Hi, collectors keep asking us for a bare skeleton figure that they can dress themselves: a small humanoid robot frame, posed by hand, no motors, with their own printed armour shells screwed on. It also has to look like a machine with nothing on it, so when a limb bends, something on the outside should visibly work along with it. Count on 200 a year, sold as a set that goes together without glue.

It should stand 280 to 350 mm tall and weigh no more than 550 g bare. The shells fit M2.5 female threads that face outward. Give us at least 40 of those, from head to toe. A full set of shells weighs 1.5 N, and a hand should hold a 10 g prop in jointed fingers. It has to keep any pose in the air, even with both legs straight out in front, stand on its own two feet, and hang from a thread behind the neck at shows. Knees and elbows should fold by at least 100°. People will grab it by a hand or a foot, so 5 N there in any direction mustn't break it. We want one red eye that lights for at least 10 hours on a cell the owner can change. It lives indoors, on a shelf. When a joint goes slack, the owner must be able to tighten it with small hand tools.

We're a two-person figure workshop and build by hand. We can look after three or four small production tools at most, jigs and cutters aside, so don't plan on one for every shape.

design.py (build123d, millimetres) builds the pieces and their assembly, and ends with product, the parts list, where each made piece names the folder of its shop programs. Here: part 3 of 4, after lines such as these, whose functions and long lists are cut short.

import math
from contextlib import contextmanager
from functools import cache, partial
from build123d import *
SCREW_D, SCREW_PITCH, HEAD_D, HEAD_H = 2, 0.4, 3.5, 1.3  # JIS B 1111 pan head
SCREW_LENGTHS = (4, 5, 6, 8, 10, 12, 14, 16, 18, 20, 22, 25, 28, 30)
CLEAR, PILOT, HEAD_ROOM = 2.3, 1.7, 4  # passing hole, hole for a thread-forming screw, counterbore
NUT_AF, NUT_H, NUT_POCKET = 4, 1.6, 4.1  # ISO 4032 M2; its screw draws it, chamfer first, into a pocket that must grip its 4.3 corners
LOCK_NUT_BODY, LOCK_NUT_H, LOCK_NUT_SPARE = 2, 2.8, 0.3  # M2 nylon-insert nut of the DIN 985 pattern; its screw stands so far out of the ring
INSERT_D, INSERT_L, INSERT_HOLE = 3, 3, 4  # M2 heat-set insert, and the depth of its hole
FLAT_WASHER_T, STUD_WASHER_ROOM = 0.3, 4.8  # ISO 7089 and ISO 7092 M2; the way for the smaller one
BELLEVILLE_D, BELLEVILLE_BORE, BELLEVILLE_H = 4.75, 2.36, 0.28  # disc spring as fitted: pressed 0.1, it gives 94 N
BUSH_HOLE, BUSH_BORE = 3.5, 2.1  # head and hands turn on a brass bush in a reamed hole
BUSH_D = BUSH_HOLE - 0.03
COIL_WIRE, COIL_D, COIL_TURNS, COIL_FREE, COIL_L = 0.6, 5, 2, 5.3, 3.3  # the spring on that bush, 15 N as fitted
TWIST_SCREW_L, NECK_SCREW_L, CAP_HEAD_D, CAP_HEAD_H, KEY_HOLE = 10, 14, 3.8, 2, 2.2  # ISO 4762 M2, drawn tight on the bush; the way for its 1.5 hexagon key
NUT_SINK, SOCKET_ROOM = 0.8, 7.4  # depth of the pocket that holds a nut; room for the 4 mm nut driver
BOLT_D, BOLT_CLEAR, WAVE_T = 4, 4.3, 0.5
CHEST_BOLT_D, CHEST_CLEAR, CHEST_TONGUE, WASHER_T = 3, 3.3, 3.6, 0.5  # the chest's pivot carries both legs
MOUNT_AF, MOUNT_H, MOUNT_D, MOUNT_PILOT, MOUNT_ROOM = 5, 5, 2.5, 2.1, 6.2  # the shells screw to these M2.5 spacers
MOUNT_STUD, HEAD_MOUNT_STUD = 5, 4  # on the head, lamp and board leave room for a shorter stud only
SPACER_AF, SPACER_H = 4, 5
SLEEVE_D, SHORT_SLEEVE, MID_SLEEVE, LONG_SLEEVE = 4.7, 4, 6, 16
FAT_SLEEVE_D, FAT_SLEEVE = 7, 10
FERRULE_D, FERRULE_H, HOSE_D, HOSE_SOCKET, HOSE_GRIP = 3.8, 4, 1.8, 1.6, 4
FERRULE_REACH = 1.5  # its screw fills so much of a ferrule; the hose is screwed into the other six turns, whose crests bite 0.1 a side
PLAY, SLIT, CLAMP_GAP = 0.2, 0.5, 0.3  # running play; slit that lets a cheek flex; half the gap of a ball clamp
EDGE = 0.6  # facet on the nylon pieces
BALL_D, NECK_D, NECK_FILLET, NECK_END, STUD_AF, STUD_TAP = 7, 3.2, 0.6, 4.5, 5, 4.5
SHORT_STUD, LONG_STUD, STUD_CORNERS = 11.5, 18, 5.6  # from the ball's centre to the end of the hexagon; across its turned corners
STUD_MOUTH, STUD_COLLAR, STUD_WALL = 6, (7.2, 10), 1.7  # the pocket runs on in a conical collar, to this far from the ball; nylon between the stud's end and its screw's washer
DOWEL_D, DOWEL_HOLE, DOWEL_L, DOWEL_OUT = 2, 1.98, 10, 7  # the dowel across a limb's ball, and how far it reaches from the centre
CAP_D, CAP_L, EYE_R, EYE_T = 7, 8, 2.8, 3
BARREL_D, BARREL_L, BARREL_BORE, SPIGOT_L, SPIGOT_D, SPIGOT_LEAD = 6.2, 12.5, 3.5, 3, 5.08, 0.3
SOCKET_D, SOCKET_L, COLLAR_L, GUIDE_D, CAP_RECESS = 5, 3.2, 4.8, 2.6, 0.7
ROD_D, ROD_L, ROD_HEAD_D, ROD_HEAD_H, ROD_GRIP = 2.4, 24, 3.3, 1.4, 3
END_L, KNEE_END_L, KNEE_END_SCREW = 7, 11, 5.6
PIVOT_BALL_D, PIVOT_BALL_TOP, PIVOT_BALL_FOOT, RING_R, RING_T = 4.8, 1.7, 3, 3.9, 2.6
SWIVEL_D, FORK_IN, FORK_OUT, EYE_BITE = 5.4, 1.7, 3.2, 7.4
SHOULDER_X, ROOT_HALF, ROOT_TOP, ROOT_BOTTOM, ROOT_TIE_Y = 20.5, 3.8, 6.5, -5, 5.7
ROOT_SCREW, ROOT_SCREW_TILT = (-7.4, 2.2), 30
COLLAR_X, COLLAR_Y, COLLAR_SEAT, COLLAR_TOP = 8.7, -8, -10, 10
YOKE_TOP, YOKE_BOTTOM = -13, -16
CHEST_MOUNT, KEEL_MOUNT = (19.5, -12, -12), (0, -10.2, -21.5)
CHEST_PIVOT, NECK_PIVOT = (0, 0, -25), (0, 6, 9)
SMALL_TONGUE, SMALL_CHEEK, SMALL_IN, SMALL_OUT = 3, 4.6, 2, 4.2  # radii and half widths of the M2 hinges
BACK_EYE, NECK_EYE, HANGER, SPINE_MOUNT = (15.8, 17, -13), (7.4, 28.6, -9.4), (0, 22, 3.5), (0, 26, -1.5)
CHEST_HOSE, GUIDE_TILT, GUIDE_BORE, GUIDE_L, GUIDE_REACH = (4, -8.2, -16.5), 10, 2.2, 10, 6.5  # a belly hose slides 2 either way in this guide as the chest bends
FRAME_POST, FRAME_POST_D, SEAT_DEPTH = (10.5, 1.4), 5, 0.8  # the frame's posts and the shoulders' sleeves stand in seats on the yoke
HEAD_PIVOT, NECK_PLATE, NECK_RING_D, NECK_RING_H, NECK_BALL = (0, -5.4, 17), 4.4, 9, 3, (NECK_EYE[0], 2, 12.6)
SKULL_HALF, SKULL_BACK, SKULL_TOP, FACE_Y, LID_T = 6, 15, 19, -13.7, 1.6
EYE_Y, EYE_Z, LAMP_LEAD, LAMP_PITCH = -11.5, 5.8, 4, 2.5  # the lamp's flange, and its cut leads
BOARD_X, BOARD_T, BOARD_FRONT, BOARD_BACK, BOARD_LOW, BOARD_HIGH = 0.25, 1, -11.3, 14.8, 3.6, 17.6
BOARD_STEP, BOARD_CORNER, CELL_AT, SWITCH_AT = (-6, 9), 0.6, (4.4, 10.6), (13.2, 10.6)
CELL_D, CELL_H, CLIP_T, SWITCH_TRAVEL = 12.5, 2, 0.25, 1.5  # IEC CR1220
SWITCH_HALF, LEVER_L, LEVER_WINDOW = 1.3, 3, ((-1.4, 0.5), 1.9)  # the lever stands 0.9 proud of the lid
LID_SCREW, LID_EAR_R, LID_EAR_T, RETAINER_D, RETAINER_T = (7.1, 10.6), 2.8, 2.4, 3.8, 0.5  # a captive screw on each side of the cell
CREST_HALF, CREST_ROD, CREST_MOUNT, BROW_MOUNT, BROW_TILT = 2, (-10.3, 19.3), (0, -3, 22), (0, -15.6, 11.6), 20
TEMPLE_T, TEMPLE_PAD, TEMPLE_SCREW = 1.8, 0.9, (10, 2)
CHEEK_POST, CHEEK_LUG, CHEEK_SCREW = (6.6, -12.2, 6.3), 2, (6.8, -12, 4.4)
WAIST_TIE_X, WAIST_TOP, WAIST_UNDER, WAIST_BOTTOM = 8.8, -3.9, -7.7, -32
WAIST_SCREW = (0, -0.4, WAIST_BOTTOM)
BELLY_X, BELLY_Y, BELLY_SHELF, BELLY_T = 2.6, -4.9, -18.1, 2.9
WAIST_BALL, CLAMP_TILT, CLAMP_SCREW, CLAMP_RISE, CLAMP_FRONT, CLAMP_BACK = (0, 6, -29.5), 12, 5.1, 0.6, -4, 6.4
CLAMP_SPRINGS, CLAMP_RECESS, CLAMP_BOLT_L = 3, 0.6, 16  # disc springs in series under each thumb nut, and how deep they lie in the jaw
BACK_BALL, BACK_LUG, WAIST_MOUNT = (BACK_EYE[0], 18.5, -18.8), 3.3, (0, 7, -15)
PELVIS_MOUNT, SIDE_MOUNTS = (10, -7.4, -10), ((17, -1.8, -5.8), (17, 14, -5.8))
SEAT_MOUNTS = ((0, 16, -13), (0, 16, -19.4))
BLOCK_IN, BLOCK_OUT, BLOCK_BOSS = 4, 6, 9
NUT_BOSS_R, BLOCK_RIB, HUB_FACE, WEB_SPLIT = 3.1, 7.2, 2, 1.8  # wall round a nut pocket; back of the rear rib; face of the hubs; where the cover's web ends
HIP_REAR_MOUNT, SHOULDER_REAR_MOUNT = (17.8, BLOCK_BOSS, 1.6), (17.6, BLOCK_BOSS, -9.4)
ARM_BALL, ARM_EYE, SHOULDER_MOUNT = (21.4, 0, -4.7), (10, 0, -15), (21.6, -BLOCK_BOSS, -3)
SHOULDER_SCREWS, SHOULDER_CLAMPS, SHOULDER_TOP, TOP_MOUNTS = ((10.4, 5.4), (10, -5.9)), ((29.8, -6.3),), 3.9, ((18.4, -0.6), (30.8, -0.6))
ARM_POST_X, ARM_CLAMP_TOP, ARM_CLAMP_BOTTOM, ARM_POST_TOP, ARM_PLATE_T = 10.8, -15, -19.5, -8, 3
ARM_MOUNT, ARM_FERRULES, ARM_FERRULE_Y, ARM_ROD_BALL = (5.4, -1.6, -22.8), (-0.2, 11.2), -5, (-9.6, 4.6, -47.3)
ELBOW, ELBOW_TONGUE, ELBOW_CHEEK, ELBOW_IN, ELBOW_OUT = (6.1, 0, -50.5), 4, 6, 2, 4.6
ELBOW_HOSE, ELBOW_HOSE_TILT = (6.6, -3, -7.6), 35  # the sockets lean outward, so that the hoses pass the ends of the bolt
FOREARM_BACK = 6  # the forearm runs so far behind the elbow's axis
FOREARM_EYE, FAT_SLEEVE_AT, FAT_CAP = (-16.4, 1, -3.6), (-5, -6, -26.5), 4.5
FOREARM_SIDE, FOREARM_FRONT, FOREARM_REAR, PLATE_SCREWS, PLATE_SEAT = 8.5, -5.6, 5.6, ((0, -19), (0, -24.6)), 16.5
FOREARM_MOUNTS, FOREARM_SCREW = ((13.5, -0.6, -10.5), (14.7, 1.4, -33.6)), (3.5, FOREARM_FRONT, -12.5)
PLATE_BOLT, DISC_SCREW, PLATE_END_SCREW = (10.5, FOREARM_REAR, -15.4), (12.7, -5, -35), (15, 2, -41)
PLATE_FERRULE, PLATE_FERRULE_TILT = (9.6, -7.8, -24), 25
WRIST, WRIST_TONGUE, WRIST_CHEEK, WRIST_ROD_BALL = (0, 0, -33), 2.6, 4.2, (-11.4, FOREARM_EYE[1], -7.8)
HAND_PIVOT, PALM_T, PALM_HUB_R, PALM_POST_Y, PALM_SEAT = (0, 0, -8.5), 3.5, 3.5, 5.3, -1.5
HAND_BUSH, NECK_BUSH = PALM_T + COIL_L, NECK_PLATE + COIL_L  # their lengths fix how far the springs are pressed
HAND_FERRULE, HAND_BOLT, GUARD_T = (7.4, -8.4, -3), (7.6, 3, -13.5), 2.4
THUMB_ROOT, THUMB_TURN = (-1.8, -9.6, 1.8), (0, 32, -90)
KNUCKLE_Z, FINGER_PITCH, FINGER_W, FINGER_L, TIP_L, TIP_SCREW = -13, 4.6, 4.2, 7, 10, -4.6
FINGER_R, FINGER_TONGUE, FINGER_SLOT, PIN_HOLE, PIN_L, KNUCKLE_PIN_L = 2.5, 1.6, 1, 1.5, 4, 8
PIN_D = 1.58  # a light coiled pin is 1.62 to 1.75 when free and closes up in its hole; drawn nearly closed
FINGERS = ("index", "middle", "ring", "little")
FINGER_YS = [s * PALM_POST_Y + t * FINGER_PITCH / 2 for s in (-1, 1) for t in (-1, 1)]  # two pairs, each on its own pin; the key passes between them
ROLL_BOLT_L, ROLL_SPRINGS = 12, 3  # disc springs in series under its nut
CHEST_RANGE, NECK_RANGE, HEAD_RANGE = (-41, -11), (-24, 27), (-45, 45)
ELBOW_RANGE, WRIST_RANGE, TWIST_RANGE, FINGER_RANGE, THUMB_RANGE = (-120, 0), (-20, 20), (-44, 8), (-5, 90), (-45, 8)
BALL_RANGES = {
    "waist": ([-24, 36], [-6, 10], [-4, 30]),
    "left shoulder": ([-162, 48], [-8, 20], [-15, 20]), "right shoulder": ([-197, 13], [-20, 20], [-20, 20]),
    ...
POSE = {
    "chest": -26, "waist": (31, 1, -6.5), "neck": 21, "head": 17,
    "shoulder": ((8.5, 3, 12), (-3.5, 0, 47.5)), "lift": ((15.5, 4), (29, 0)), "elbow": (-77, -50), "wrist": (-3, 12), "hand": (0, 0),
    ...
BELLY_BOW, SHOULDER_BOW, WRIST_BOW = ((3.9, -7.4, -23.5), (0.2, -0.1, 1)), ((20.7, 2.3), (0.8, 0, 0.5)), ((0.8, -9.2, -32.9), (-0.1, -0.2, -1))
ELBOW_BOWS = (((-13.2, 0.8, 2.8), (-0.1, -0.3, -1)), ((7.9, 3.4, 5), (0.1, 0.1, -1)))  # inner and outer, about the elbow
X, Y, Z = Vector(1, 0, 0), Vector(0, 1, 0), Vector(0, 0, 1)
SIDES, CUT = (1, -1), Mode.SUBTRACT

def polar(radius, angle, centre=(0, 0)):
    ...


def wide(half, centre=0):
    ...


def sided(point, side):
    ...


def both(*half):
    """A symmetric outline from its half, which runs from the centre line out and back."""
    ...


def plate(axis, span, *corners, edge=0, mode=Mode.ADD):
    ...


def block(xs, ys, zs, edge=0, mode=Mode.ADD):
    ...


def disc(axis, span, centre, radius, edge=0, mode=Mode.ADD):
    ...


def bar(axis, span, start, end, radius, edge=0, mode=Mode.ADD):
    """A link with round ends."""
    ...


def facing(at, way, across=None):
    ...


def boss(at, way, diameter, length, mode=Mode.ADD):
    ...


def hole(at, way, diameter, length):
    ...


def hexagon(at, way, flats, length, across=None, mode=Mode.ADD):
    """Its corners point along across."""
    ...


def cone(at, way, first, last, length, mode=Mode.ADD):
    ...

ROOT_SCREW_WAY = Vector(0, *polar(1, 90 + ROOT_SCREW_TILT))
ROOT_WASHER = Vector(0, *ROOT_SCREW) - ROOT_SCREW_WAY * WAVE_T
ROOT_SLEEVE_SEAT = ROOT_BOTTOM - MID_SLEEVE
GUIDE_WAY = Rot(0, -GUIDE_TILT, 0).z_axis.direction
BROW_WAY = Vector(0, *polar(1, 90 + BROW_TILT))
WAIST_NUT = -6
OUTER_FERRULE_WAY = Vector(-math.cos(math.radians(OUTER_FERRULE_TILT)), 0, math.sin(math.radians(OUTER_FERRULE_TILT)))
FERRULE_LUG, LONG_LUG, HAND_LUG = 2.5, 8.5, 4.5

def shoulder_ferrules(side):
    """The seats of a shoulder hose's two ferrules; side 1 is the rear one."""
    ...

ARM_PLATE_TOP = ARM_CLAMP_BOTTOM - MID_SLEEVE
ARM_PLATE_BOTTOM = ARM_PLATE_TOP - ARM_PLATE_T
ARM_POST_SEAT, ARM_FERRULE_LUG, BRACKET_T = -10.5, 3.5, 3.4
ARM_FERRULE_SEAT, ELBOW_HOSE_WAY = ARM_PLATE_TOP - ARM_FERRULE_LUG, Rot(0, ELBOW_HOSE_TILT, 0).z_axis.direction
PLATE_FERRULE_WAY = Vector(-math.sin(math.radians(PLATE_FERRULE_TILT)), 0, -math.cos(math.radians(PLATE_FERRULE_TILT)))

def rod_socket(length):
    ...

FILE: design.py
def make_knee_rod_end():
    with BuildPart() as end:
        bar("x", wide(EYE_T / 2), (0, 0), (0, 1.4), EYE_R)
        block(wide(2.4), wide(2.4), (3.2, KNEE_END_L), EDGE)
        disc("x", wide(EYE_T), (0, 0), CLEAR / 2, mode=CUT)
        rod_socket(KNEE_END_L)
        hole((0, -3, KNEE_END_SCREW), Y, 1.15, 6)
    return end.part


# ================================================================ turned and headed pieces
BREAK = 0.2  # edge of the turned pieces


def make_barrel():
    """Both spigots are knurled, and pressed into cap and collar. The knurl's crests stand 0.1 over the drawn spigot"""
    with BuildPart() as barrel:
        disc("z", (0, BARREL_L + 2 * SPIGOT_L), (0, 0), SPIGOT_D / 2, SPIGOT_LEAD)
        disc("z", (SPIGOT_L, SPIGOT_L + BARREL_L), (0, 0), BARREL_D / 2, BREAK)
        hole((0, 0, 0), Z, BARREL_BORE, BARREL_L + 2 * SPIGOT_L)
    return barrel.part


def make_rod():
    """The head runs in the barrel and keeps the rod from pulling out. The other end is knurled for its press fit."""
    with BuildPart() as rod:
        boss((0, 0, 0), Z, ROD_D, ROD_L)
        chamfer(rod.edges().sort_by(Axis.Z)[0], BREAK)
        boss((0, 0, ROD_L), -Z, ROD_HEAD_D, ROD_HEAD_H)
    return rod.part


def sleeve(diameter, length, bore=CLEAR):
    with BuildPart() as part:
        disc("z", (0, length), (0, 0), diameter / 2, BREAK)
        hole((0, 0, 0), Z, bore, length)
    return part.part


def make_short_sleeve():
    return sleeve(SLEEVE_D, SHORT_SLEEVE)


def make_mid_sleeve():
    return sleeve(SLEEVE_D, MID_SLEEVE)


def make_long_sleeve():
    return sleeve(SLEEVE_D, LONG_SLEEVE)


def make_fat_sleeve():
    return sleeve(FAT_SLEEVE_D, FAT_SLEEVE)


def make_twist_bush():
    return sleeve(BUSH_D, HAND_BUSH, BUSH_BORE)


def make_neck_ring():
    """Screwed tight under the skull. Its stem is the bush on which the head turns in the neck."""
    with BuildPart() as ring:
        disc("z", (0, NECK_RING_H + NECK_BUSH), (0, 0), BUSH_D / 2, BREAK)
        disc("z", (0, NECK_RING_H), (0, 0), NECK_RING_D / 2, BREAK)
        hole((0, 0, 0), Z, BUSH_BORE, NECK_RING_H + NECK_BUSH)
    return ring.part


def make_twist_spring():
    with BuildPart() as spring:
        boss((0, 0, 0), Z, COIL_D, COIL_L)
        hole((0, 0, 0), Z, COIL_D - 2 * COIL_WIRE, COIL_L)
    return spring.part


STUD_DRILL, STUD_DRILL_DEPTH = 1.6, 5.6


def neck_blend():
    """Where the fillet between ball and neck touches each of them, as radius and height."""
    radius, reach = NECK_D / 2 + NECK_FILLET, BALL_D / 2 + NECK_FILLET
    height, share = math.sqrt(reach**2 - radius**2), BALL_D / 2 / reach
    return (radius * share, height * share), (NECK_D / 2, height)


def ball_stud(length, dowel=False):
    """The ball about the origin, the hexagon toward +z, tapped M2 in its end. A dowel's hole crosses the ball along y."""
    with BuildPart() as stud:
        with BuildSketch(Plane.XZ):
            with BuildLine():
                (on_ball, on_neck), rim = neck_blend(), STUD_CORNERS / 2
                ThreePointArc((0, -BALL_D / 2), (BALL_D / 2, 0), on_ball)
                RadiusArc(on_ball, on_neck, NECK_FILLET)
                Polyline(on_neck, (NECK_D / 2, NECK_END), (rim, NECK_END + rim - NECK_D / 2), (rim, length - 0.3), (rim - 0.3, length), (0, length), (0, -BALL_D / 2))
            make_face()
        revolve(axis=Axis.Z)
        with BuildSketch(Plane.XY.offset(NECK_END)):
            Circle(BALL_D / 2)
            RegularPolygon(STUD_AF / 2, 6, major_radius=False, mode=CUT)
        extrude(amount=length, mode=CUT)
        hole((0, 0, length), -Z, SCREW_D, STUD_TAP)
        hole((0, 0, length), -Z, STUD_DRILL, STUD_DRILL_DEPTH)
        if dowel:
            disc("y", wide(BALL_D), (0, 0), DOWEL_HOLE / 2, mode=CUT)
    return stud.part


def make_short_ball_stud():
    return ball_stud(SHORT_STUD)


def make_long_ball_stud():
    return ball_stud(LONG_STUD, dowel=True)


# ================================================================ bought parts
def make_screw(length, diameter=SCREW_D, head=HEAD_D, height=HEAD_H):
    with BuildPart() as screw:
        with BuildSketch(Plane.XZ):
            r, rim = diameter / 2, head / 2
            Polygon((0, -length), (r - 0.2, -length), (r, 0.2 - length), (r, 0), (rim, 0), (rim, 0.55 * height), (0.68 * rim, height), (0, height), align=None)
        revolve(axis=Axis.Z)
        for axis in "xy":  # cross recess
            plate(axis, wide(0.065 * head), *both((0, 0.25 * height), (0.1 * head, 0.25 * height), (0.3 * head, height), (0, height)), mode=CUT)
    return screw.part


def make_bolt(length, diameter=BOLT_D):
    """ISO 7380 button head."""
    rim, height, crown, lead = 0.95 * diameter, 0.55 * diameter, 0.39 * diameter, 0.11 * diameter
    with BuildPart() as bolt:
        with BuildSketch(Plane.XZ):
            with BuildLine():
                Polyline((crown, height), (0, height), (0, -length), (crown, -length), (diameter / 2, lead - length), (diameter / 2, 0), (rim, 0), (rim, 0.16 * height))
                RadiusArc((rim, 0.16 * height), (crown, height), -diameter)
            make_face()
        revolve(axis=Axis.Z)
        hexagon((0, 0, height), -Z, diameter / 2 + 0.5, 0.68 * height, mode=CUT)
    return bolt.part


def make_cap_screw(length):
    with BuildPart() as screw:
        boss((0, 0, 0), Z, CAP_HEAD_D, CAP_HEAD_H)
        boss((0, 0, 0), -Z, SCREW_D, length)
        hexagon((0, 0, CAP_HEAD_H), -Z, 1.5, 1.2, mode=CUT)
    return screw.part


def make_insert():
    with BuildPart() as insert:
        boss((0, 0, 0), -Z, INSERT_D, INSERT_L)
        hole((0, 0, 0), -Z, SCREW_D, INSERT_L)
    return insert.part


def make_hexagon_bolt(length):
    with BuildPart() as bolt:
        hexagon((0, 0, 0), Z, NUT_AF, 1.4)
        boss((0, 0, 0), -Z, SCREW_D, length)
    return bolt.part


def tapped_hexagon(flats, height, thread, depth=None):
    disc("z", (0, height), (0, 0), 0.59 * flats, 0.08 * flats)
    hexagon((0, 0, 0), Z, flats, height, mode=Mode.INTERSECT)
    hole((0, 0, height), -Z, thread, depth or height)


def make_nut():
    with BuildPart() as nut:
        tapped_hexagon(NUT_AF, NUT_H, SCREW_D)
    return nut.part


def make_lock_nut(diameter=SCREW_D, flats=NUT_AF, body=LOCK_NUT_BODY, height=LOCK_NUT_H):
    with BuildPart() as nut:
        cone((0, 0, body), Z, 0.95 * flats, 0.8 * flats, height - body)
        hexagon((0, 0, 0), Z, flats, body)
        hole((0, 0, 0), Z, diameter, height)
    return nut.part


def make_flange_nut():
    with BuildPart() as nut:
        tapped_hexagon(7, 4.6, BOLT_D)
        boss((0, 0, 0), Z, 10, 0.8)
        cone((0, 0, 0.8), Z, 10, 6.9, 0.7)
        hole((0, 0, 0), Z, BOLT_D, 4.6)
    return nut.part


def make_thumb_nut():
    with BuildPart() as nut:
        boss((0, 0, 0), Z, 4, 2.6)
        disc("z", (2.6, 4.6), (0, 0), 4, 0.3)
        hole((0, 0, 0), Z, SCREW_D, 4.6)
    return nut.part


def make_washer(bore, outside, thickness):
    with BuildPart() as washer:
        boss((0, 0, 0), Z, outside, thickness)
        hole((0, 0, 0), Z, bore, thickness)
    return washer.part


def make_shell_mount(stud):
    with BuildPart() as mount:
        tapped_hexagon(MOUNT_AF, MOUNT_H, MOUNT_D, 3.5)
        boss((0, 0, 0), -Z, MOUNT_D, stud)
    return mount.part


def make_hexagon_spacer():
    with BuildPart() as spacer:
        tapped_hexagon(SPACER_AF, SPACER_H, SCREW_D)
    return spacer.part


def make_hose_ferrule():
    with BuildPart() as ferrule:
        with BuildSketch() as knurl:
            with BuildLine():
                Spline(*(polar(FERRULE_D / 2 - 0.14 * (k % 2), 22.5 * k) for k in range(16)), periodic=True)
            make_face()
        add(Solid.extrude_linear_with_rotation(knurl.face(), (0, 0, 0), (0, 0, FERRULE_H), 80))
        hole((0, 0, 0), Z, SCREW_D, FERRULE_H)
    return ferrule.part


def make_pivot_ball():
    """Its foot stands on z = 0."""
    with BuildPart() as ball:
        with Locations((0, 0, PIVOT_BALL_FOOT)):
            Sphere(PIVOT_BALL_D / 2)
        boss((0, 0, 0), Z, 3.2, PIVOT_BALL_FOOT)
        hole((0, 0, PIVOT_BALL_FOOT + PIVOT_BALL_TOP), Z, PIVOT_BALL_D, 1)
        hole((0, 0, 0), Z, 2.1, 6)
    return ball.part


def make_pin(length, diameter=PIN_D, bore=1.1):
    with BuildPart() as pin:
        disc("z", wide(length / 2), (0, 0), diameter / 2, 0.1)
        if bore:
            disc("z", wide(length / 2), (0, 0), bore / 2, mode=CUT)
    return pin.part


def make_eye_lamp():
    with BuildPart() as lamp:
        boss((0, 0, 0), Z, 3, 5.16)
        fillet(lamp.edges().sort_by(Axis.Z)[-1], 1.45)
        boss((0, 0, 0), Z, 3.8, 1)
        for s in SIDES:
            block(wide(0.25, s * LAMP_PITCH / 2), wide(0.25), (-LAMP_LEAD, 0))
    return lamp.part


def make_cell():
    with BuildPart() as cell:
        disc("z", (0, CELL_H), (0, 0), CELL_D / 2, 0.3)
    return cell.part


def make_cell_clip():  # its sprung tongue is drawn flat on the cell
    with BuildPart() as clip:
        inner = CELL_D / 2 + 0.1
        outer, top = inner + CLIP_T, CELL_H + CLIP_T
        plate("y", wide(5), *both((0, CELL_H), (inner, CELL_H), (inner, 0), (outer, 0), (outer, top), (0, top)))
        for s in SIDES:
            block((s * inner, s * 9.4), wide(1.5), (0, CLIP_T))
        block(wide(2), (-outer, -4), (CELL_H, top))
        block(wide(2), (-outer, -inner), (0.6, top))
    return clip.part


def make_switch_body():
    with BuildPart() as body:
        block(wide(SWITCH_HALF), wide(3.35), (0, 1.4))
        block((0, SWITCH_HALF), wide(0.7 + SWITCH_TRAVEL / 2), (0.25, 1.15), mode=CUT)
    return body.part


def make_switch_lever():
    with BuildPart() as lever:
        block((0.05, SWITCH_HALF + LEVER_L), wide(0.65, SWITCH_TRAVEL / 2), (0.3, 1.1))
    return lever.part


# ================================================================ the kit
def thread(male, diameter, pitch, start, end):
    return {"male": male, "d": diameter, "pitch": pitch, "from": [0, 0, start], "to": [0, 0, end]}


def made(name, material, finish, **more):
    folder = name.lower().replace(" ", "_")
    return globals()["make_" + folder], {"folder": folder, "material": material, "finish": finish, **more}


def bought(make, name, finish, material=None, grams=None, *threads):
    more = {"material": material, "grams": grams} if material else {}
    return make, {"bought": name, "finish": finish, **more, **({"threads": list(threads)} if threads else {})}


HANDED = ("hip body", "hip cover", "shoulder body", "shoulder cover", "upper arm", "forearm", "forearm plate", "wrist", "palm", "thigh head", "thigh")
PRINTED = ("Yoke", "Chest frame", "Shoulder cap", "Collar", "Neck", "Skull", "Skull lid", "Temple plate", "Waist top", "Waist base", "Waist clamp", "Pelvis", "Hip cap",
           "Arm clamp", "Knuckle bar", "Knee end", "Knee guard", "Shin head", "Shin", "Ankle tail", "Foot", "Heel", "Heel pad", "Forefoot", "Toe",
           "Swivel cap", "Ball cap", "Eye cap", "Ball end", "Eye end", "Knee rod end", *(f"{hand} {name}" for name in HANDED for hand in ("Left", "Right")))
MOULDED = ("Finger link", "Fingertip", "Cylinder collar")  # 2000 to 3600 of each a year: with their tools, a third of the cost of printing or less
SLEEVES = {SHORT_SLEEVE: "Short sleeve", MID_SLEEVE: "Mid sleeve", LONG_SLEEVE: "Long sleeve", FAT_SLEEVE: "Fat sleeve"}
BRIGHT, BLACK, SWITCH = "nickel", "blackened steel", "slide switch SPDT 6.7 x 2.6, side lever 3 long, 0.3 A 6 V, surface mount"
KIT = {
    **{name: made(name, "PA12", "black plastic") for name in PRINTED},
    **{name: made(name, "PA6", "black plastic") for name in MOULDED},
    **{name: made(name, "brass C360", BRIGHT) for name in (*SLEEVES.values(), "Barrel", "Neck ring", "Twist bush", "Ankle post")},
    **{name: made(name, "alloy steel 42CrMo4", BRIGHT, threads=[thread(False, SCREW_D, SCREW_PITCH, length, length - STUD_TAP)])
       for name, length in (("Short ball stud", SHORT_STUD), ("Long ball stud", LONG_STUD))},
    "Rod": made("Rod", "stainless steel 304", "stainless steel"),
    "Twist spring": made("Twist spring", "spring steel", BLACK),
    "Eye board": made("Eye board", "FR4", "green plastic"),
    "Nut": bought(make_nut, "ISO4032 M2", BRIGHT, "steel", 0.14),
    "Lock nut": bought(make_lock_nut, "nylon-insert lock nut M2, DIN 985 pattern, 4 across flats, 2.8 high", BRIGHT, "steel", 0.2, thread(False, SCREW_D, SCREW_PITCH, 0, LOCK_NUT_H)),
    "Thumb nut": bought(make_thumb_nut, "knurled thumb nut M2 with collar, 8 across, 4.6 high", "brass", "brass", 1, thread(False, SCREW_D, SCREW_PITCH, 0, 4.6)),
    "Wave washer": bought(partial(make_washer, 4.3, 9, WAVE_T), "DIN137 M4", BRIGHT, "spring steel", 0.19),  # drawn flat
    "Small wave washer": bought(partial(make_washer, 2.2, 5, WAVE_T), "DIN137 M2", BLACK, "spring steel", 0.04),  # drawn flat
    "Disc spring": bought(partial(make_washer, BELLEVILLE_BORE, BELLEVILLE_D, BELLEVILLE_H), "disc spring (Belleville washer) 4.75 x 2.36 x 0.25, 0.38 high when free, 94 N at 0.28",
                          BLACK, "spring steel", 0.03),  # drawn flat
    "Twist washer": bought(partial(make_washer, 2.2, 5, FLAT_WASHER_T), "ISO7089 M2", BLACK, "steel", 0.04),
    "Stud washer": bought(partial(make_washer, 2.2, 4.5, FLAT_WASHER_T), "small plain washer ISO 7092 for M2, 2.2 x 4.5 x 0.3", BRIGHT, "steel", 0.03),
    "Chest wave washer": bought(partial(make_washer, 3.2, 7, WAVE_T), "DIN137 M3", BLACK, "spring steel", 0.12),  # drawn flat
    "Sleeve washer": bought(partial(make_washer, 2.2, 7, WASHER_T), "large washer for M2, 2.2 x 7 x 0.5", BRIGHT, "steel", 0.14),
    "Screw retainer": bought(partial(make_washer, SCREW_D - 0.06, RETAINER_D, RETAINER_T), "push-on retaining washer for a captive M2 screw, 3.8 x 0.5", "black plastic", "PA6", 0.01),
    "Insert": bought(make_insert, "INSERT M2x3", "brass", "brass", 0.1),
    **{name: bought(partial(make_cap_screw, length), f"hexagon socket cap screw M2 x {length} (ISO 4762) with nylon locking patch", BLACK, "steel", grams,
                    thread(True, SCREW_D, SCREW_PITCH, 0, -length))
       for name, length, grams in (("Twist screw", TWIST_SCREW_L, 0.37), ("Neck screw", NECK_SCREW_L, 0.45))},
    "Stop dowel": bought(partial(make_pin, DOWEL_L, DOWEL_D, 0), "hardened dowel pin ISO 8734 2 m6 x 10", BRIGHT, "hardened steel", 0.25),
    "Chest washer": bought(partial(make_washer, 3.2, 7, WASHER_T), "ISO7089 M3", BLACK, "steel", 0.12),
    "Chest bolt": bought(partial(make_bolt, 14, CHEST_BOLT_D), "ISO7380 M3x14", BLACK, "steel", 0.87),
    "Chest lock nut": bought(partial(make_lock_nut, CHEST_BOLT_D, 5.5, 2.4, 4), "ISO10511 M3", BLACK, "steel", 0.42),
    "Roll bolt": bought(partial(make_hexagon_bolt, ROLL_BOLT_L), f"ISO4017 M2x{ROLL_BOLT_L}", BRIGHT, "steel", 0.38),
    "Clamp bolt": bought(partial(make_hexagon_bolt, CLAMP_BOLT_L), f"ISO4017 M2x{CLAMP_BOLT_L}", BLACK, "steel", 0.46),
    "Short bolt": bought(partial(make_bolt, 14), "ISO7380 M4x14", BRIGHT, "steel", 1.6),
    "Long bolt": bought(partial(make_bolt, 16), "ISO7380 M4x16", BRIGHT, "steel", 1.8),
    "Flange nut": bought(make_flange_nut, "flange nut M4, smooth, class 8, zinc plated", "zinc steel", "steel, class 8", 1.46, thread(False, BOLT_D, 0.7, 0, 4.6)),
    **{name: bought(partial(make_shell_mount, stud), f"self-tapping hexagon spacer for plastics, M2.5 x 5 + {stud}, 5 across flats", BRIGHT, "brass", grams,
                    thread(True, MOUNT_D, -0.45, 0, -stud), thread(False, MOUNT_D, 0.45, MOUNT_H, MOUNT_H - 3.5))
       for name, stud, grams in (("Shell mount", MOUNT_STUD, 0.96), ("Head shell mount", HEAD_MOUNT_STUD, 0.93))},
    "Hexagon spacer": bought(make_hexagon_spacer, "hexagon standoff M2 x 5, female-female, 4 across flats, brass", BRIGHT, "brass", 0.48, thread(False, SCREW_D, SCREW_PITCH, 0, SPACER_H)),
    "Crest rod": bought(partial(make_pin, 8, SCREW_D, 0), "threaded stud M2 x 8", BRIGHT, "steel", 0.16, thread(True, SCREW_D, SCREW_PITCH, -4, 4)),
    "Hose ferrule": bought(make_hose_ferrule, "knurled brass insert nut M2 x 4, 3.8 outside", "brass", "brass", 0.25, thread(False, SCREW_D, SCREW_PITCH, 0, FERRULE_H)),
    "Pivot ball": bought(make_pivot_ball, "pivot ball 4.8 with foot, for M2", BRIGHT, "steel", 0.38),
    "Finger pin": bought(partial(make_pin, PIN_L), "coiled spring pin ISO 8751 1.5 x 4, light duty", BLACK, "spring steel", 0.02),
    "Knuckle pin": bought(partial(make_pin, KNUCKLE_PIN_L), "coiled spring pin ISO 8751 1.5 x 8, light duty", BLACK, "spring steel", 0.05),
    **{name: bought(partial(make_screw, 3, 1.4, 2.5, 0.8), "thread-forming pan head screw for plastics 1.4 x 3, cross recess", finish, "steel", 0.06, thread(True, 1.4, -0.3, 0, -3))
       for name, finish in (("Micro screw", BLACK), ("Thumb-tip screw", BRIGHT))},
    "Eye lamp": bought(make_eye_lamp, "LED 3", "red plastic"),
    "Cell": bought(make_cell, "lithium coin cell CR1220, 3 V, 0.038 Ah", "stainless steel", "stainless steel", 0.8),
    "Cell clip": bought(make_cell_clip, "retainer clip for 12 mm coin cell, Keystone 3000", BRIGHT, "phosphor bronze", 0.4),
    "Switch body": bought(make_switch_body, SWITCH, "zinc steel", "steel", 0.08),
    "Switch lever": bought(make_switch_lever, SWITCH, "black plastic", "pom", 0.01),
}


def screw_length(least):
    return next(n for n in SCREW_LENGTHS if n >= least - 0.01)


def screw_kind(length, forming=False, black=False):
    """Enters that M2 pan head screw in the kit, and gives its name."""
    name = f"{'black ' * black}{'forming screw 2' if forming else 'screw M2'}x{length}"
    name = name[0].upper() + name[1:]
    sold = f"thread-forming pan head screw for plastics 2 x {length}, cross recess" if forming else f"pan head screw JIS B 1111 M2 x {length}, cross recess"
    KIT[name] = bought(partial(make_screw, length), sold, BLACK if black else BRIGHT, "steel", round(0.08 + 0.02 * length, 2),
                       thread(True, SCREW_D, -SCREW_PITCH if forming else SCREW_PITCH, 0, -length))
    return name


@cache
def shape(piece):
    return KIT[piece][0]()


# ================================================================ putting it together
places, bodies, joints, loops, joins, cables, benches = {}, {}, [], [], [], [], [[]]


def copies(piece):
    return [place * shape(piece) for place in places[piece]]


def listed(vector):
    return [round(v, 9) for v in vector]


class Link:
    """What moves as one. It is given points and directions of the left side, and mirrors them on the right."""

    def __init__(self, name, frame, side=1):
        self.name, self.frame, self.side = name, frame, side
        self.hand = "Left" if side > 0 else "Right"

    def point(self, at):
        return (self.frame * Pos(sided(at, self.side))).position

    def way(self, along):
        return (self.point(along) - self.frame.position).normalized()

    def moved(self, at=(0, 0, 0), turn=(0, 0, 0), name=None):
        """The same link seen from another frame or, with a name, the next link."""
        return Link(name or self.name, self.frame * Location(sided(at, self.side), (turn[0], self.side * turn[1], self.side * turn[2])), self.side)

    def on(self, side):
        """A link of the trunk, seen from one side."""
        return Link(self.name, self.frame, side)

    def enter(self, piece, place):
        places.setdefault(piece, []).append(place)
        name = f"{piece}-{len(places[piece])}"
        bodies.setdefault(self.name, []).append(name)
        return name

    def bring(self, names, way, travel):
        """It comes from way; a list of moves, from its place outward, takes it round a corner."""
        route = {"path": [listed(self.way(move) * Vector(move).length) for move in way]} if isinstance(way, list) else {"from": listed(self.way(way)), "travel": travel}
        benches[-1].append({"put": names, **(route if benches[-1] else {})})

    def put(self, piece, way=Z, travel=20, turned=False):
        """A piece that is drawn in this frame. A handed one that both sides share is turned half round on the right."""
        name = self.enter(piece, self.frame * Rot(0, 0, 180 * (turned and self.side < 0)))
        self.bring([name], way, travel)
        return name

    def stand(self, piece, at, axis, travel, way=None, across=None):
        """A piece that stands on a face with its z along axis, and comes that way unless another is given."""
        axis = Vector(axis)
        across = across or (X if abs(axis.normalized().X) < 0.7 else Y)
        name = self.enter(piece, facing(self.point(at), self.way(axis), self.way(across)).location)
        self.bring([name], way or axis, travel)
        return name

    def screw(self, at, axis, length, forming=False, black=False):
        return self.stand(screw_kind(length, forming, black), at, axis, length + 0.5)

    def bolted(self, at, axis, grip, black=False, across=None, nut_way=None, spare=0.1, lock=False):
        """A screw with its head at that point, and a nut behind so much grip: a lock nut where something turns on the screw."""
        nut, height = ("Lock nut", LOCK_NUT_H) if lock else ("Nut", NUT_H)
        length = screw_length(grip + height + (LOCK_NUT_SPARE if lock else spare))
        seat = Vector(at) - Vector(axis) * grip
        if nut_way:
            self.stand(nut, seat, -Vector(axis), 8, nut_way, across)
        self.screw(at, axis, length, black=black)
        if not nut_way:
            self.stand(nut, seat, -Vector(axis), length - grip + 0.3, across=across)

    def small_bolt(self, at, axis, grip, black=False):
        """The M2 pivot of a friction hinge. The wave washer under its head keeps the cheeks pressed as the nylon beds in."""
        self.stand("Small wave washer", at, axis, 3)
        self.bolted(Vector(at) + axis * WAVE_T, axis, grip + WAVE_T, black, lock=True)

    def disc_springs(self, at, axis, count, travel=5):
        """A stack that stands on nylon with an outer rim, and meets head or nut with an inner one. Gives its top."""
        for k in range(count):
            self.stand("Disc spring", Vector(at) + axis * k * BELLEVILLE_H, axis, travel)
        return Vector(at) + axis * count * BELLEVILLE_H

    def standing_bolt(self, at, half, nested, black=False):
        """The M2 pivot of a hinge that the figure stands on. So many disc springs are nested under the head, and again under the lock nut:
        half a turn of the nut presses them to 94 N each, and leaves 0.2 of travel for the nylon to bed in."""
        head = self.disc_springs(Vector(at) + X * half, X, nested)
        self.screw(head, X, screw_length(2 * (half + nested * BELLEVILLE_H) + LOCK_NUT_H + LOCK_NUT_SPARE), black=black)
        self.stand("Lock nut", self.disc_springs(Vector(at) - X * half, -X, nested), -X, 4.2)

    def insert(self, at, axis, host):
        joins.append([self.stand("Insert", at, axis, INSERT_L + 1), host, "press"])

    def twist_screw(self, at, screw, length):
        """Comes from below, and draws its washer and the bush tight against the insert of this link. The spring between washer and that point gives the friction."""
        at = Vector(at)
        self.stand("Twist spring", at, -Z, COIL_L + PLAY / 2)
        self.stand("Twist washer", at - Z * COIL_L, -Z, 2)
        self.stand(screw, at - Z * (COIL_L + FLAT_WASHER_T), -Z, length + 0.5)

    def trunk_stud(self, host, axis, across, washer_way):
        """A short ball stud, pressed into its pocket and drawn home by a screw on a washer."""
        stud, seat = self.stand("Short ball stud", (0, 0, 0), axis, 8, -axis, across), axis * (SHORT_STUD + STUD_WALL)
        joins.append([stud, host, "press"])
        self.stand("Stud washer", seat, axis, round(washer_way.length), washer_way)
        self.screw(seat + axis * FLAT_WASHER_T, axis, 6)
        return stud

    def limb_stud(self, host):
        """A long ball stud with its dowel, which points to the back, pressed into the head of a limb."""
        with aside(f"{self.name} stud", self, Z, 6):
            stud = self.stand("Long ball stud", (0, 0, 0), -Z, 6, Z)
            dowel = self.stand("Stop dowel", Y * (DOWEL_OUT - DOWEL_L / 2), Y, DOWEL_L)
        joins.extend([[dowel, stud, "press"], [stud, host, "press"]])
        return stud

    def main_bolt(self, at, half, nut_way=-14 * X):
        """The M4 pivot of a knee, elbow or forefoot: head and nut both bear on this link, so posing doesn't undo them."""
        at = Vector(at)
        self.stand("Flange nut", at - X * half, -X, round(nut_way.length), nut_way)
        self.stand("Wave washer", at + X * half, X, 3)
        self.stand("Long bolt" if half > 5 else "Short bolt", at + X * (half + WAVE_T), X, 17)

    def sleeve(self, at, axis, length, way=None):
        return self.stand(SLEEVES[length], at, axis, 8, way)

    def mount(self, at, axis, across=None):
        self.stand("Shell mount", at, axis, MOUNT_STUD + 0.5, across=across)

    def ferrule(self, seat, axis, lug, nut=False, beside=None):
        """A ferrule on a screw through a lug; gives the end of its hose. Under an overhang, it comes from beside the screw."""
        seat, axis = Vector(seat), Vector(axis)
        self.screw(seat - axis * lug, -axis, round(lug + NUT_H * nut + FERRULE_REACH), black=lug > LONG_LUG if nut else lug > FERRULE_LUG)
        if nut:
            self.stand("Nut", seat, axis, 4, beside and [4 * axis, beside], Y)
            seat += axis * NUT_H
        self.stand("Hose ferrule", seat, axis, 2.6, beside and [2.2 * axis, beside])
        return self, seat + axis * FERRULE_H, axis, FERRULE_H - FERRULE_REACH

    def hinged(self, name, at, axis, angle):
        child = self.moved(at, tuple(axis * angle), name)
        child.axis, child.angle, child.parent = self.way(axis) * self.side, angle, self
        return child

    def balled(self, name, at, *turns):
        child = self.moved(at, name=name)
        for turn in turns:
            child = child.moved(turn=turn)
        child.parent = self
        return child

    def hinge(self, name, span, *holds_by, after=None):
        joints.append({"name": name, "type": "hinge", "on": self.parent.name, "moves": self.name, "at": listed(self.frame.position), "axis": listed(self.axis),
                       "range": [end - self.angle for end in span], "holds_by": list(holds_by), **({"after": after} if after else {})})

    def ball(self, name, axis, *holds_by):
        joints.append({"name": name, "type": "ball", "on": self.parent.name, "moves": self.name, "at": listed(self.frame.position), "axis": listed(axis * self.side),
                       "range": dict(zip(("turn", "tilt", "lean"), BALL_RANGES[name])), "holds_by": list(holds_by)})


@contextmanager
def aside(name, link, way, travel):
    """What is put inside is built on the bench first, and then comes to its place as one."""
    benches.append([])
    yield
    steps = benches.pop()
    benches[-1].append({"group": name, "steps": steps})
    link.bring(["@" + name], way, travel)


def hose(start, *between, end):
    """An end is a link, the mouth that the hose leaves, the way out of it, and how deep the hose lies in it."""
    (first, out_at, out, out_depth), (last, in_at, back, in_depth) = start, end
    through = [(first, out_at - out * out_depth, out), (first, out_at, out), *between, (last, in_at, -back), (last, in_at - back * in_depth, -back)]
    cables.append({"d": HOSE_D, "finish": "black rubber", "through": [[link.name, listed(link.point(at)), listed(link.way(along))] for link, at, along in through]})

def cylinder(name, cap, top, end, bottom, way):
    """A passive cylinder. top and bottom are (link, centre, axis of the screw); it comes along way, in the top link's frame."""
    (upper, high, high_axis), (lower, low, low_axis) = top, bottom
    a, b = upper.point(high), lower.point(low)
    along, length = (a - b).normalized(), (a - b).length
    end_l = KNEE_END_L if end == "Knee rod end" else END_L
    barrel = Link(name + " barrel", facing(a, along, upper.way(high_axis)).location)
    rod = Link(name + " rod", facing(b, along, lower.way(low_axis) * (lower.side if end == "Knee rod end" else 1)).location)
    with aside(name + " cylinder", upper, way, 14):
        tube = barrel.moved((0, 0, -CAP_L - BARREL_L - SPIGOT_L)).put("Barrel")
        stem = rod.moved((0, 0, end_l - ROD_GRIP)).put("Rod", Z, 42)
        collar = barrel.moved((0, 0, -CAP_L - BARREL_L)).put("Cylinder collar", -Z, 26)
        cap_copy, end_copy = barrel.put(cap, Z, 6), rod.put(end, -Z, 6)
        joins.extend([[tube, cap_copy, "press"], [tube, collar, "press"], [stem, end_copy, "press"]])
        for kind, ring, (link, centre, axis) in ((cap, cap_copy, top), (end, end_copy, bottom)):
            if kind.startswith("Ball"):
                joins.append([link.stand("Pivot ball", Vector(centre) - axis * PIVOT_BALL_FOOT, axis, 6), ring, "snap"])
        if end == "Knee rod end":
            rod.stand("Micro screw", (0, -2.4, KNEE_END_SCREW), -Y, 4)
    tip = end_l - ROD_GRIP + ROD_L
    shortest, longest = end_l + COLLAR_L + BARREL_L + CAP_L, tip + CAP_L + BARREL_L + SOCKET_L - ROD_HEAD_H
    ends = [(barrel, cap, upper, a, upper.way(high_axis), -along), (rod, end, lower, b, lower.way(low_axis), along)]
    (first, kind, base, at, axis, out), (second, other_kind, other, other_at, other_axis, _) = ends[::-1] if end == "Ball end" else ends
    joints.append({"name": name + " swing", "type": "ball" if kind.startswith("Ball") else "hinge", "on": base.name, "moves": first.name, "at": listed(at), "axis": listed(axis)})
    joints.append({"name": name + " stroke", "type": "slide", "on": first.name, "moves": second.name, "at": listed(barrel.point((0, 0, -CAP_L - BARREL_L - SOCKET_L))), "axis": listed(out),
                   "range": [round(shortest - length, 2), round(longest - length, 2)]})
    loops.append({"between": [second.name, other.name], "at": listed(other_at), "axis": listed(other_axis), **({"type": "ball"} if other_kind == "Swivel cap" else {})})


def ball_screw(link, centre, axis, lug=0):
    """Fixes a pivot ball: with a nut behind a lug of that thickness, or else in the nylon itself."""
    head = Vector(centre) + axis * PIVOT_BALL_TOP
    if lug:
        link.bolted(head, axis, PIVOT_BALL_TOP + PIVOT_BALL_FOOT + lug)
    else:
        link.screw(head, axis, 10, forming=True)


def eye_screw(link, centre, axis, half=FORK_OUT):
    """The eye must stay free, so the nut locks itself and is not drawn tight."""
    link.bolted(Vector(centre) + axis * half, axis, 2 * half, black=True, lock=True)


def build_chest(chest):
    yoke = chest.put("Yoke")
    for s in SIDES:
        chest.on(s).sleeve((SHOULDER_X, ROOT_TIE_Y, ROOT_SLEEVE_SEAT), Z, MID_SLEEVE)
        chest.on(s).sleeve((COLLAR_X, COLLAR_Y, COLLAR_SEAT), Z, LONG_SLEEVE)
    frame = chest.put("Chest frame", Z + 0.2 * Y, 30)
    for s in SIDES:
        chest.on(s).screw((*FRAME_POST, YOKE_BOTTOM), -Z, 8, forming=True, black=True)
    chest.put("Collar")
    for s in SIDES:
        chest.on(s).bolted((COLLAR_X, COLLAR_Y, COLLAR_TOP), Z, COLLAR_TOP - YOKE_TOP, black=True, nut_way=-Z)
        chest.on(s).mount(CHEST_MOUNT, -Y)
    chest.mount(KEEL_MOUNT, -Y)
    chest.mount(SPINE_MOUNT, Y)
    return yoke, frame


def build_head(chest, frame):
    neck = chest.hinged("neck", NECK_PIVOT, X, POSE["neck"])
    head = neck.hinged("head", HEAD_PIVOT, Z, POSE["head"])
    with aside("head and neck", neck, Z, 25):
        skull = head.put("Skull")
        head.insert((0, 0, 0), -Z, skull)
        for s in SIDES:
            head.on(s).insert((LID_SCREW[0], SKULL_BACK, LID_SCREW[1]), Y, skull)
        ring = head.stand("Neck ring", (0, 0, 0), -Z, 6)
        link = neck.put("Neck", -Z)
        head.twist_screw(-Z * (NECK_RING_H + NECK_PLATE), "Neck screw", NECK_SCREW_L)
        with aside("eye light", head, Y, 35):
            pcb = head.stand("Eye board", (BOARD_X, 0, 0), X, 5)
            lamp = head.stand("Eye lamp", (0, EYE_Y, EYE_Z), -Y, 6, -X, Z)
            clip = head.stand("Cell clip", (BOARD_X + BOARD_T, *CELL_AT), X, 6)
            cell = head.stand("Cell", (BOARD_X + BOARD_T, *CELL_AT), X, 16, Z)
            lever = head.moved(name="switch lever")
            place = facing(head.point((BOARD_X, *SWITCH_AT)), head.way(-X), head.way(Y)).location
            switch = [head.enter("Switch body", place), lever.enter("Switch lever", place)]
            head.bring(switch, -X, 5)
            joins.extend([[lamp, pcb, "solder"], [clip, pcb, "solder"], [switch[0], pcb, "solder"], [cell, clip, "clamp"]])
            joints.append({"name": "switch", "type": "slide", "on": head.name, "moves": lever.name, "at": listed(head.point((BOARD_X - 0.7, *SWITCH_AT))), "axis": listed(head.way(Z)),
                           "range": [0, SWITCH_TRAVEL], "holds_by": switch})
        with aside("lid", head, Y, 6):
            head.put("Skull lid")
            for s in SIDES:
                at = Vector(s * LID_SCREW[0], SKULL_BACK, LID_SCREW[1])
                screw = head.screw(at + Y * LID_EAR_T, Y, 6, black=True)
                joins.append([head.stand("Screw retainer", at + Y * (RETAINER_T + PLAY / 2), -Y, 5), screw, "press"])
        for s in SIDES:
            half = head.on(s)
            half.stand("Hexagon spacer", CHEEK_POST, Z, 8, -Y)
            half.screw(Vector(CHEEK_POST) + Z * (SPACER_H + CHEEK_LUG), Z, 4, black=True)
            half.screw(CHEEK_SCREW, -Y, 5, forming=True)
        head.stand("Crest rod", (0, *CREST_ROD), X, 8)
        for s in SIDES:
            half, outside = head.on(s), CREST_HALF + SPACER_H + TEMPLE_T
            half.stand("Hexagon spacer", (CREST_HALF, *CREST_ROD), X, 4, across=Z)
            half.moved((outside - TEMPLE_T / 2, 0, 0)).put("Temple plate", X, 6)
            half.screw((outside, *CREST_ROD), X, 4, black=True)
            half.screw((outside, *TEMPLE_SCREW), X, 6, forming=True, black=True)
        head.stand("Head shell mount", CREST_MOUNT, Z, HEAD_MOUNT_STUD + 0.5)
        head.stand("Head shell mount", BROW_MOUNT, BROW_WAY, HEAD_MOUNT_STUD + 0.5)
    chest.small_bolt(Vector(NECK_PIVOT) + X * SMALL_OUT, X, 2 * SMALL_OUT, black=True)
    neck.hinge("neck", NECK_RANGE, frame, link)
    head.hinge("head turn", HEAD_RANGE, link, ring)
    for s in SIDES:
        top, bottom = (neck.on(s), NECK_BALL, X), (chest.on(s), NECK_EYE, X)
        cylinder(f"{top[0].hand.lower()} neck", "Ball cap", top, "Eye end", bottom, Y)
        chest.on(s).screw(Vector(NECK_EYE) + X * FORK_OUT, X, 10, forming=True, black=True)
    neck.bolted(Vector(NECK_BALL) + X * PIVOT_BALL_TOP, X, 2 * (NECK_BALL[0] + PIVOT_BALL_TOP), black=True)


def build_waist(chest, yoke):
    waist = chest.hinged("waist", CHEST_PIVOT, X, POSE["chest"])
    pelvis = waist.balled("pelvis", WAIST_BALL, POSE["waist"])
    clamp = waist.moved(WAIST_BALL, (CLAMP_TILT, 0, 0))
    with aside("waist column", chest, -Z, 20):
        top = waist.put("Waist top")
        waist.mount(WAIST_MOUNT, Y)
        for s in SIDES:
            half = waist.on(s)
            half.sleeve((BELLY_X, BELLY_Y, BELLY_SHELF), -Z, MID_SLEEVE)
            start = half.ferrule((BELLY_X, BELLY_Y, BELLY_SHELF + BELLY_T), Z, BELLY_T + MID_SLEEVE, nut=True, beside=-8 * Y)
            hose(start, (chest.on(s), *BELLY_BOW), end=(chest.on(s), Vector(CHEST_HOSE), -GUIDE_WAY, GUIDE_REACH))
            half.sleeve((WAIST_TIE_X, 0, WAIST_UNDER), -Z, LONG_SLEEVE)
        waist.put("Waist base", -Z)
        waist.screw(WAIST_SCREW, -Z, 4, forming=True, black=True)
        for s in SIDES:
            waist.on(s).bolted((WAIST_TIE_X, 0, WAIST_BOTTOM), -Z, WAIST_NUT - WAIST_BOTTOM, black=True, nut_way=Z)
            clamp.on(s).stand("Clamp bolt", (CLAMP_SCREW, CLAMP_FRONT, CLAMP_RISE), -Y, CLAMP_BOLT_L + 7, across=Z)
    waist.stand("Chest wave washer", X * SMALL_OUT, X, 9)
    waist.stand("Chest washer", -X * SMALL_OUT, -X, 9)
    waist.stand("Chest bolt", X * (SMALL_OUT + WAVE_T), X, 15)
    waist.stand("Chest lock nut", -X * (SMALL_OUT + WASHER_T), -X, 9, across=Y)
    waist.hinge("chest bend", CHEST_RANGE, top, yoke)
    with aside("pelvis", clamp, Y - 0.5 * Z, 12):
        core = pelvis.put("Pelvis")
        stud = pelvis.trunk_stud(core, -Z, X, -22 * Z)
        for s in SIDES:
            pelvis.on(s).mount(PELVIS_MOUNT, -Y)
            for at in SIDE_MOUNTS:
                pelvis.on(s).mount(at, X)
        for at in SEAT_MOUNTS:
            pelvis.mount(at, Y)
    jaw = clamp.put("Waist clamp", Y, 12)
    for s in SIDES:
        seat = clamp.on(s).disc_springs((CLAMP_SCREW, CLAMP_BACK - CLAMP_RECESS, CLAMP_RISE), Y, CLAMP_SPRINGS, 7)  # three quarters of a turn puts 188 N on the ball
        clamp.on(s).stand("Thumb nut", seat, Y, 6)
    pelvis.ball("waist", pelvis.way(Z), jaw, stud)
    for s in SIDES:
        top, bottom = (waist.on(s), BACK_BALL, X), (chest.on(s), BACK_EYE, X)
        cylinder(f"{top[0].hand.lower()} back", "Ball cap", top, "Eye end", bottom, Y + 0.3 * Z)
        ball_screw(*top)
        chest.on(s).screw(Vector(BACK_EYE) + X * FORK_OUT, X, 10, forming=True)
    return pelvis


def open_block(block_link, part, rear_mount):
    """The rear half of a hip or shoulder block with its ball stud."""
    body = block_link.put(f"{block_link.hand} {part} body")
    block_link.mount(rear_mount, Y)
    return block_link.trunk_stud(body, X, Y, -8 * Y)


def close_block(block_link, screws, clamps, eye):
    """The inner screws fix the cover. The clamp screws set the ball's friction: a wave washer keeps the pressure, and a lock nut the setting."""
    for x, z in screws:
        block_link.bolted((x, -BLOCK_OUT, z), -Y, 2 * BLOCK_OUT, black=True, across=X)
    for x, z in clamps:
        block_link.stand("Small wave washer", (x, BLOCK_RIB, z), Y, 3)
        block_link.bolted((x, -BLOCK_OUT, z), -Y, BLOCK_OUT + BLOCK_RIB + WAVE_T, black=True, lock=True)
    block_link.bolted((eye[0], -BLOCK_OUT, eye[2]), -Y, 2 * BLOCK_OUT, black=True, across=Z, lock=True)


def shoulder_hose(shoulder, side):
    inner, outer = shoulder_ferrules(side)
    start, end = shoulder.ferrule(inner, X, FERRULE_LUG), shoulder.ferrule(outer, OUTER_FERRULE_WAY, LONG_LUG)
    (x, z), heading = SHOULDER_BOW
    hose(start, (shoulder, (x, inner.Y, z), heading), end=end)


def build_digit(name, root, fork, angles, first_range=FINGER_RANGE, pin=None):
    """A chain of links and a tip. Its root is hinged on the given pin, or else on one of its own."""
    links, parent = [], root
    for k, angle in enumerate(angles):
        parent = parent.hinged(f"{name} {k + 1}", (0, 0, -FINGER_L * (k > 0)), Y, angle)
        links.append(parent)
    pins = [pin]
    with aside(name, links[0], -Z, 8):
        made_links = [links[0].put("Finger link", turned=True)]
        for link in links[1:]:
            made_links.append(link.put("Fingertip" if link is links[-1] else "Finger link", -Z, 6, turned=True))
            pins.append(link.parent.stand("Finger pin", (0, 0, -FINGER_L), Y, 5))
            joins.append([pins[-1], made_links[-2], "press"])
        links[-1].stand("Micro screw" if pin else "Thumb-tip screw", (1.6, 0, TIP_SCREW), X, 4)
    if not pin:
        pins[0] = root.stand("Finger pin", (0, 0, 0), -Y, 8)
        joins.append([pins[0], fork, "press"])
    for k, link in enumerate(links):
        room = {f"{root.hand.lower()} thumb 1": THUMB_RANGE[0] + 10, **{outer.name: -outer.angle for outer in links[k + 1:]}}  # a finger folds right in past the open thumb
        link.hinge(link.name, FINGER_RANGE if k else first_range, pins[k], made_links[k], after=room if pin else None)


def build_hand(wrist, k):
    side = wrist.hand.lower()
    hand = wrist.hinged(f"{side} hand", HAND_PIVOT, Z, POSE["hand"][k])
    link = wrist.put(f"{wrist.hand} wrist")
    wrist.insert(HAND_PIVOT, -Z, link)
    # The twist screw is captive under the knuckle bar. It is driven home with a key through the bar's middle hole.
    with aside(f"{side} palm", hand, -Z, 8):
        palm = hand.put(f"{hand.hand} palm")
        start = hand.ferrule(HAND_FERRULE, Z, HAND_LUG)
        hand.bolted(Vector(HAND_BOLT) - X * GUARD_T, -X, GUARD_T, spare=2)
        build_digit(f"{side} thumb", hand.moved(THUMB_ROOT, THUMB_TURN), palm, POSE["thumb"][k], THUMB_RANGE)
        wrist.stand("Twist bush", HAND_PIVOT, -Z, PALM_T + 1)
        wrist.twist_screw(Vector(HAND_PIVOT) - Z * PALM_T, "Twist screw", TWIST_SCREW_L)
        for s in SIDES:
            hand.sleeve((0, s * PALM_POST_Y, -PALM_T), -Z, SHORT_SLEEVE)
        with aside(f"{side} fingers", hand, -Z, 8):
            knuckles = hand.put("Knuckle bar", turned=True)
            for s in SIDES:
                pin = hand.enter("Knuckle pin", facing(hand.point((0, s * PALM_POST_Y, KNUCKLE_Z)), hand.way(Y)).location)
                for finger, y, angles in zip(FINGERS, FINGER_YS, POSE["fingers"][k]):
                    if s * y > 0:
                        build_digit(f"{side} {finger}", hand.moved((0, y, KNUCKLE_Z)), knuckles, angles, pin=pin)
                hand.bring([pin], s * Y, KNUCKLE_PIN_L + 2)
                joins.append([pin, knuckles, "press"])
        for s in SIDES:
            hand.screw((0, s * PALM_POST_Y, PALM_SEAT), Z, 10, forming=True, black=True)
    hand.hinge(f"{side} wrist twist", TWIST_RANGE, link, palm)
    return link, start


def build_forearm(forearm, k):
    side = forearm.hand.lower()
    wrist = forearm.hinged(f"{side} wrist", WRIST, Y, POSE["wrist"][k])
    fork = forearm.put(f"{forearm.hand} forearm")
    forearm.sleeve(FAT_SLEEVE_AT, Z, FAT_SLEEVE, -X - Y)
    forearm.screw(Vector(FAT_SLEEVE_AT) - Z * FAT_CAP, -Z, 20, forming=True, black=True)
    forearm.screw(FOREARM_SCREW, -Y, 5, forming=True, black=True)
    with aside(f"{side} forearm plate", forearm, X, 10):
        forearm.put(f"{forearm.hand} forearm plate")
        start = forearm.ferrule(PLATE_FERRULE, PLATE_FERRULE_WAY, FERRULE_LUG)
        forearm.bolted(PLATE_BOLT, Y, FOREARM_REAR - FOREARM_FRONT, across=Z)
        forearm.screw(DISC_SCREW, -Y, 4, forming=True, black=True)
        forearm.screw(PLATE_END_SCREW, -Z, 4, forming=True)
        for at in FOREARM_MOUNTS:
            forearm.mount(at, X)
    for y, z in PLATE_SCREWS:
        forearm.sleeve((PLATE_SEAT, y, z), X, SHORT_SLEEVE)
        forearm.screw((PLATE_SEAT + SHORT_SLEEVE, y, z), X, 16, forming=True)
    with aside(f"{side} wrist and hand", wrist, -Z, 12):
        link, end = build_hand(wrist, k)
    forearm.small_bolt(Vector(WRIST) - Y * SMALL_OUT, -Y, 2 * SMALL_OUT)
    wrist.hinge(f"{side} wrist bend", WRIST_RANGE, fork, link)
    hose(start, (forearm, *WRIST_BOW), end=end)
    top, bottom = (forearm, FOREARM_EYE, -Y), (wrist, WRIST_ROD_BALL, -Y)
    cylinder(f"{side} forearm", "Eye cap", top, "Ball end", bottom, -X)
    eye_screw(*top)
    ball_screw(*bottom)
    return fork


def build_arm(chest, k):
    side = chest.hand.lower()
    (turn, roll, swing), (lift, twist) = POSE["shoulder"][k], POSE["lift"][k]
    shoulder = chest.balled(f"{side} shoulder", (SHOULDER_X, 0, 0), (0, 0, turn), (0, roll, 0), (swing, 0, 0))
    arm = shoulder.balled(f"{side} upper arm", ARM_BALL, (0, -lift, 0), (0, 0, twist))
    elbow = arm.hinged(f"{side} forearm", ELBOW, X, POSE["elbow"][k])
    forearm = elbow.moved((0, FOREARM_BACK, 0))
    with aside(f"{side} arm", chest, Z, 30):
        stud = open_block(shoulder, "shoulder", SHOULDER_REAR_MOUNT)
        shoulder_hose(shoulder, 1)
        with aside(f"{side} upper arm", shoulder, -Y, 20):
            bone = arm.put(f"{arm.hand} upper arm")
            starts = [arm.ferrule((x, ARM_FERRULE_Y, ARM_FERRULE_SEAT), -Z, ARM_FERRULE_LUG) for x in ARM_FERRULES]
            for x in (0, ARM_POST_X):
                arm.sleeve((x, 0, ARM_PLATE_TOP), Z, MID_SLEEVE)
            ball = arm.limb_stud(arm.put("Arm clamp", Z, 10, turned=True))
            arm.screw((0, 0, ARM_PLATE_BOTTOM), -Z, 14, black=True)
            arm.bolted((ARM_POST_X, 0, ARM_POST_SEAT), Z, ARM_POST_SEAT - ARM_PLATE_BOTTOM - NUT_SINK, black=True, across=Y)
            arm.mount(ARM_MOUNT, -Y)
        top, bottom = (shoulder, ARM_EYE, -Y), (arm, ARM_ROD_BALL, -Y)
        cylinder(f"{side} upper arm", "Swivel cap", top, "Ball end", bottom, -Y)
        ball_screw(*bottom)
        with aside(f"{side} shoulder cover", shoulder, -Y, 10):
            cover = shoulder.put(f"{shoulder.hand} shoulder cover")
            shoulder_hose(shoulder, -1)
            shoulder.mount(SHOULDER_MOUNT, -Y)
        close_block(shoulder, SHOULDER_SCREWS, SHOULDER_CLAMPS, ARM_EYE)
        for at in TOP_MOUNTS:
            shoulder.mount((*at, SHOULDER_TOP), Z)
        with aside(f"{side} forearm and hand", elbow, -Z + 0.5 * Y, 15):
            fork = build_forearm(forearm, k)
        elbow.main_bolt((0, 0, 0), ELBOW_OUT, Vector(0, *polar(22, 212)))
        elbow.hinge(f"{side} elbow", ELBOW_RANGE, fork, bone)
        for start, s, bow in zip(starts, (-1, 1), ELBOW_BOWS):
            hose(start, (arm.moved(ELBOW), *bow), end=(forearm, sided(ELBOW_HOSE, s), sided(ELBOW_HOSE_WAY, s), HOSE_GRIP))
    cap = chest.moved((SHOULDER_X, 0, 0)).put("Shoulder cap", Z, 10)
    chest.bolted((SHOULDER_X, ROOT_TIE_Y, ROOT_TOP), Z, ROOT_TOP - YOKE_BOTTOM, black=True)
    chest.stand("Small wave washer", ROOT_WASHER + X * SHOULDER_X, ROOT_SCREW_WAY, 6)
    chest.screw((SHOULDER_X, *ROOT_SCREW), ROOT_SCREW_WAY, 8, forming=True, black=True)
    shoulder.ball(f"{side} shoulder", shoulder.way(X), cap, stud)
    arm.ball(f"{side} arm lift", shoulder.way(-Y), cover, ball)
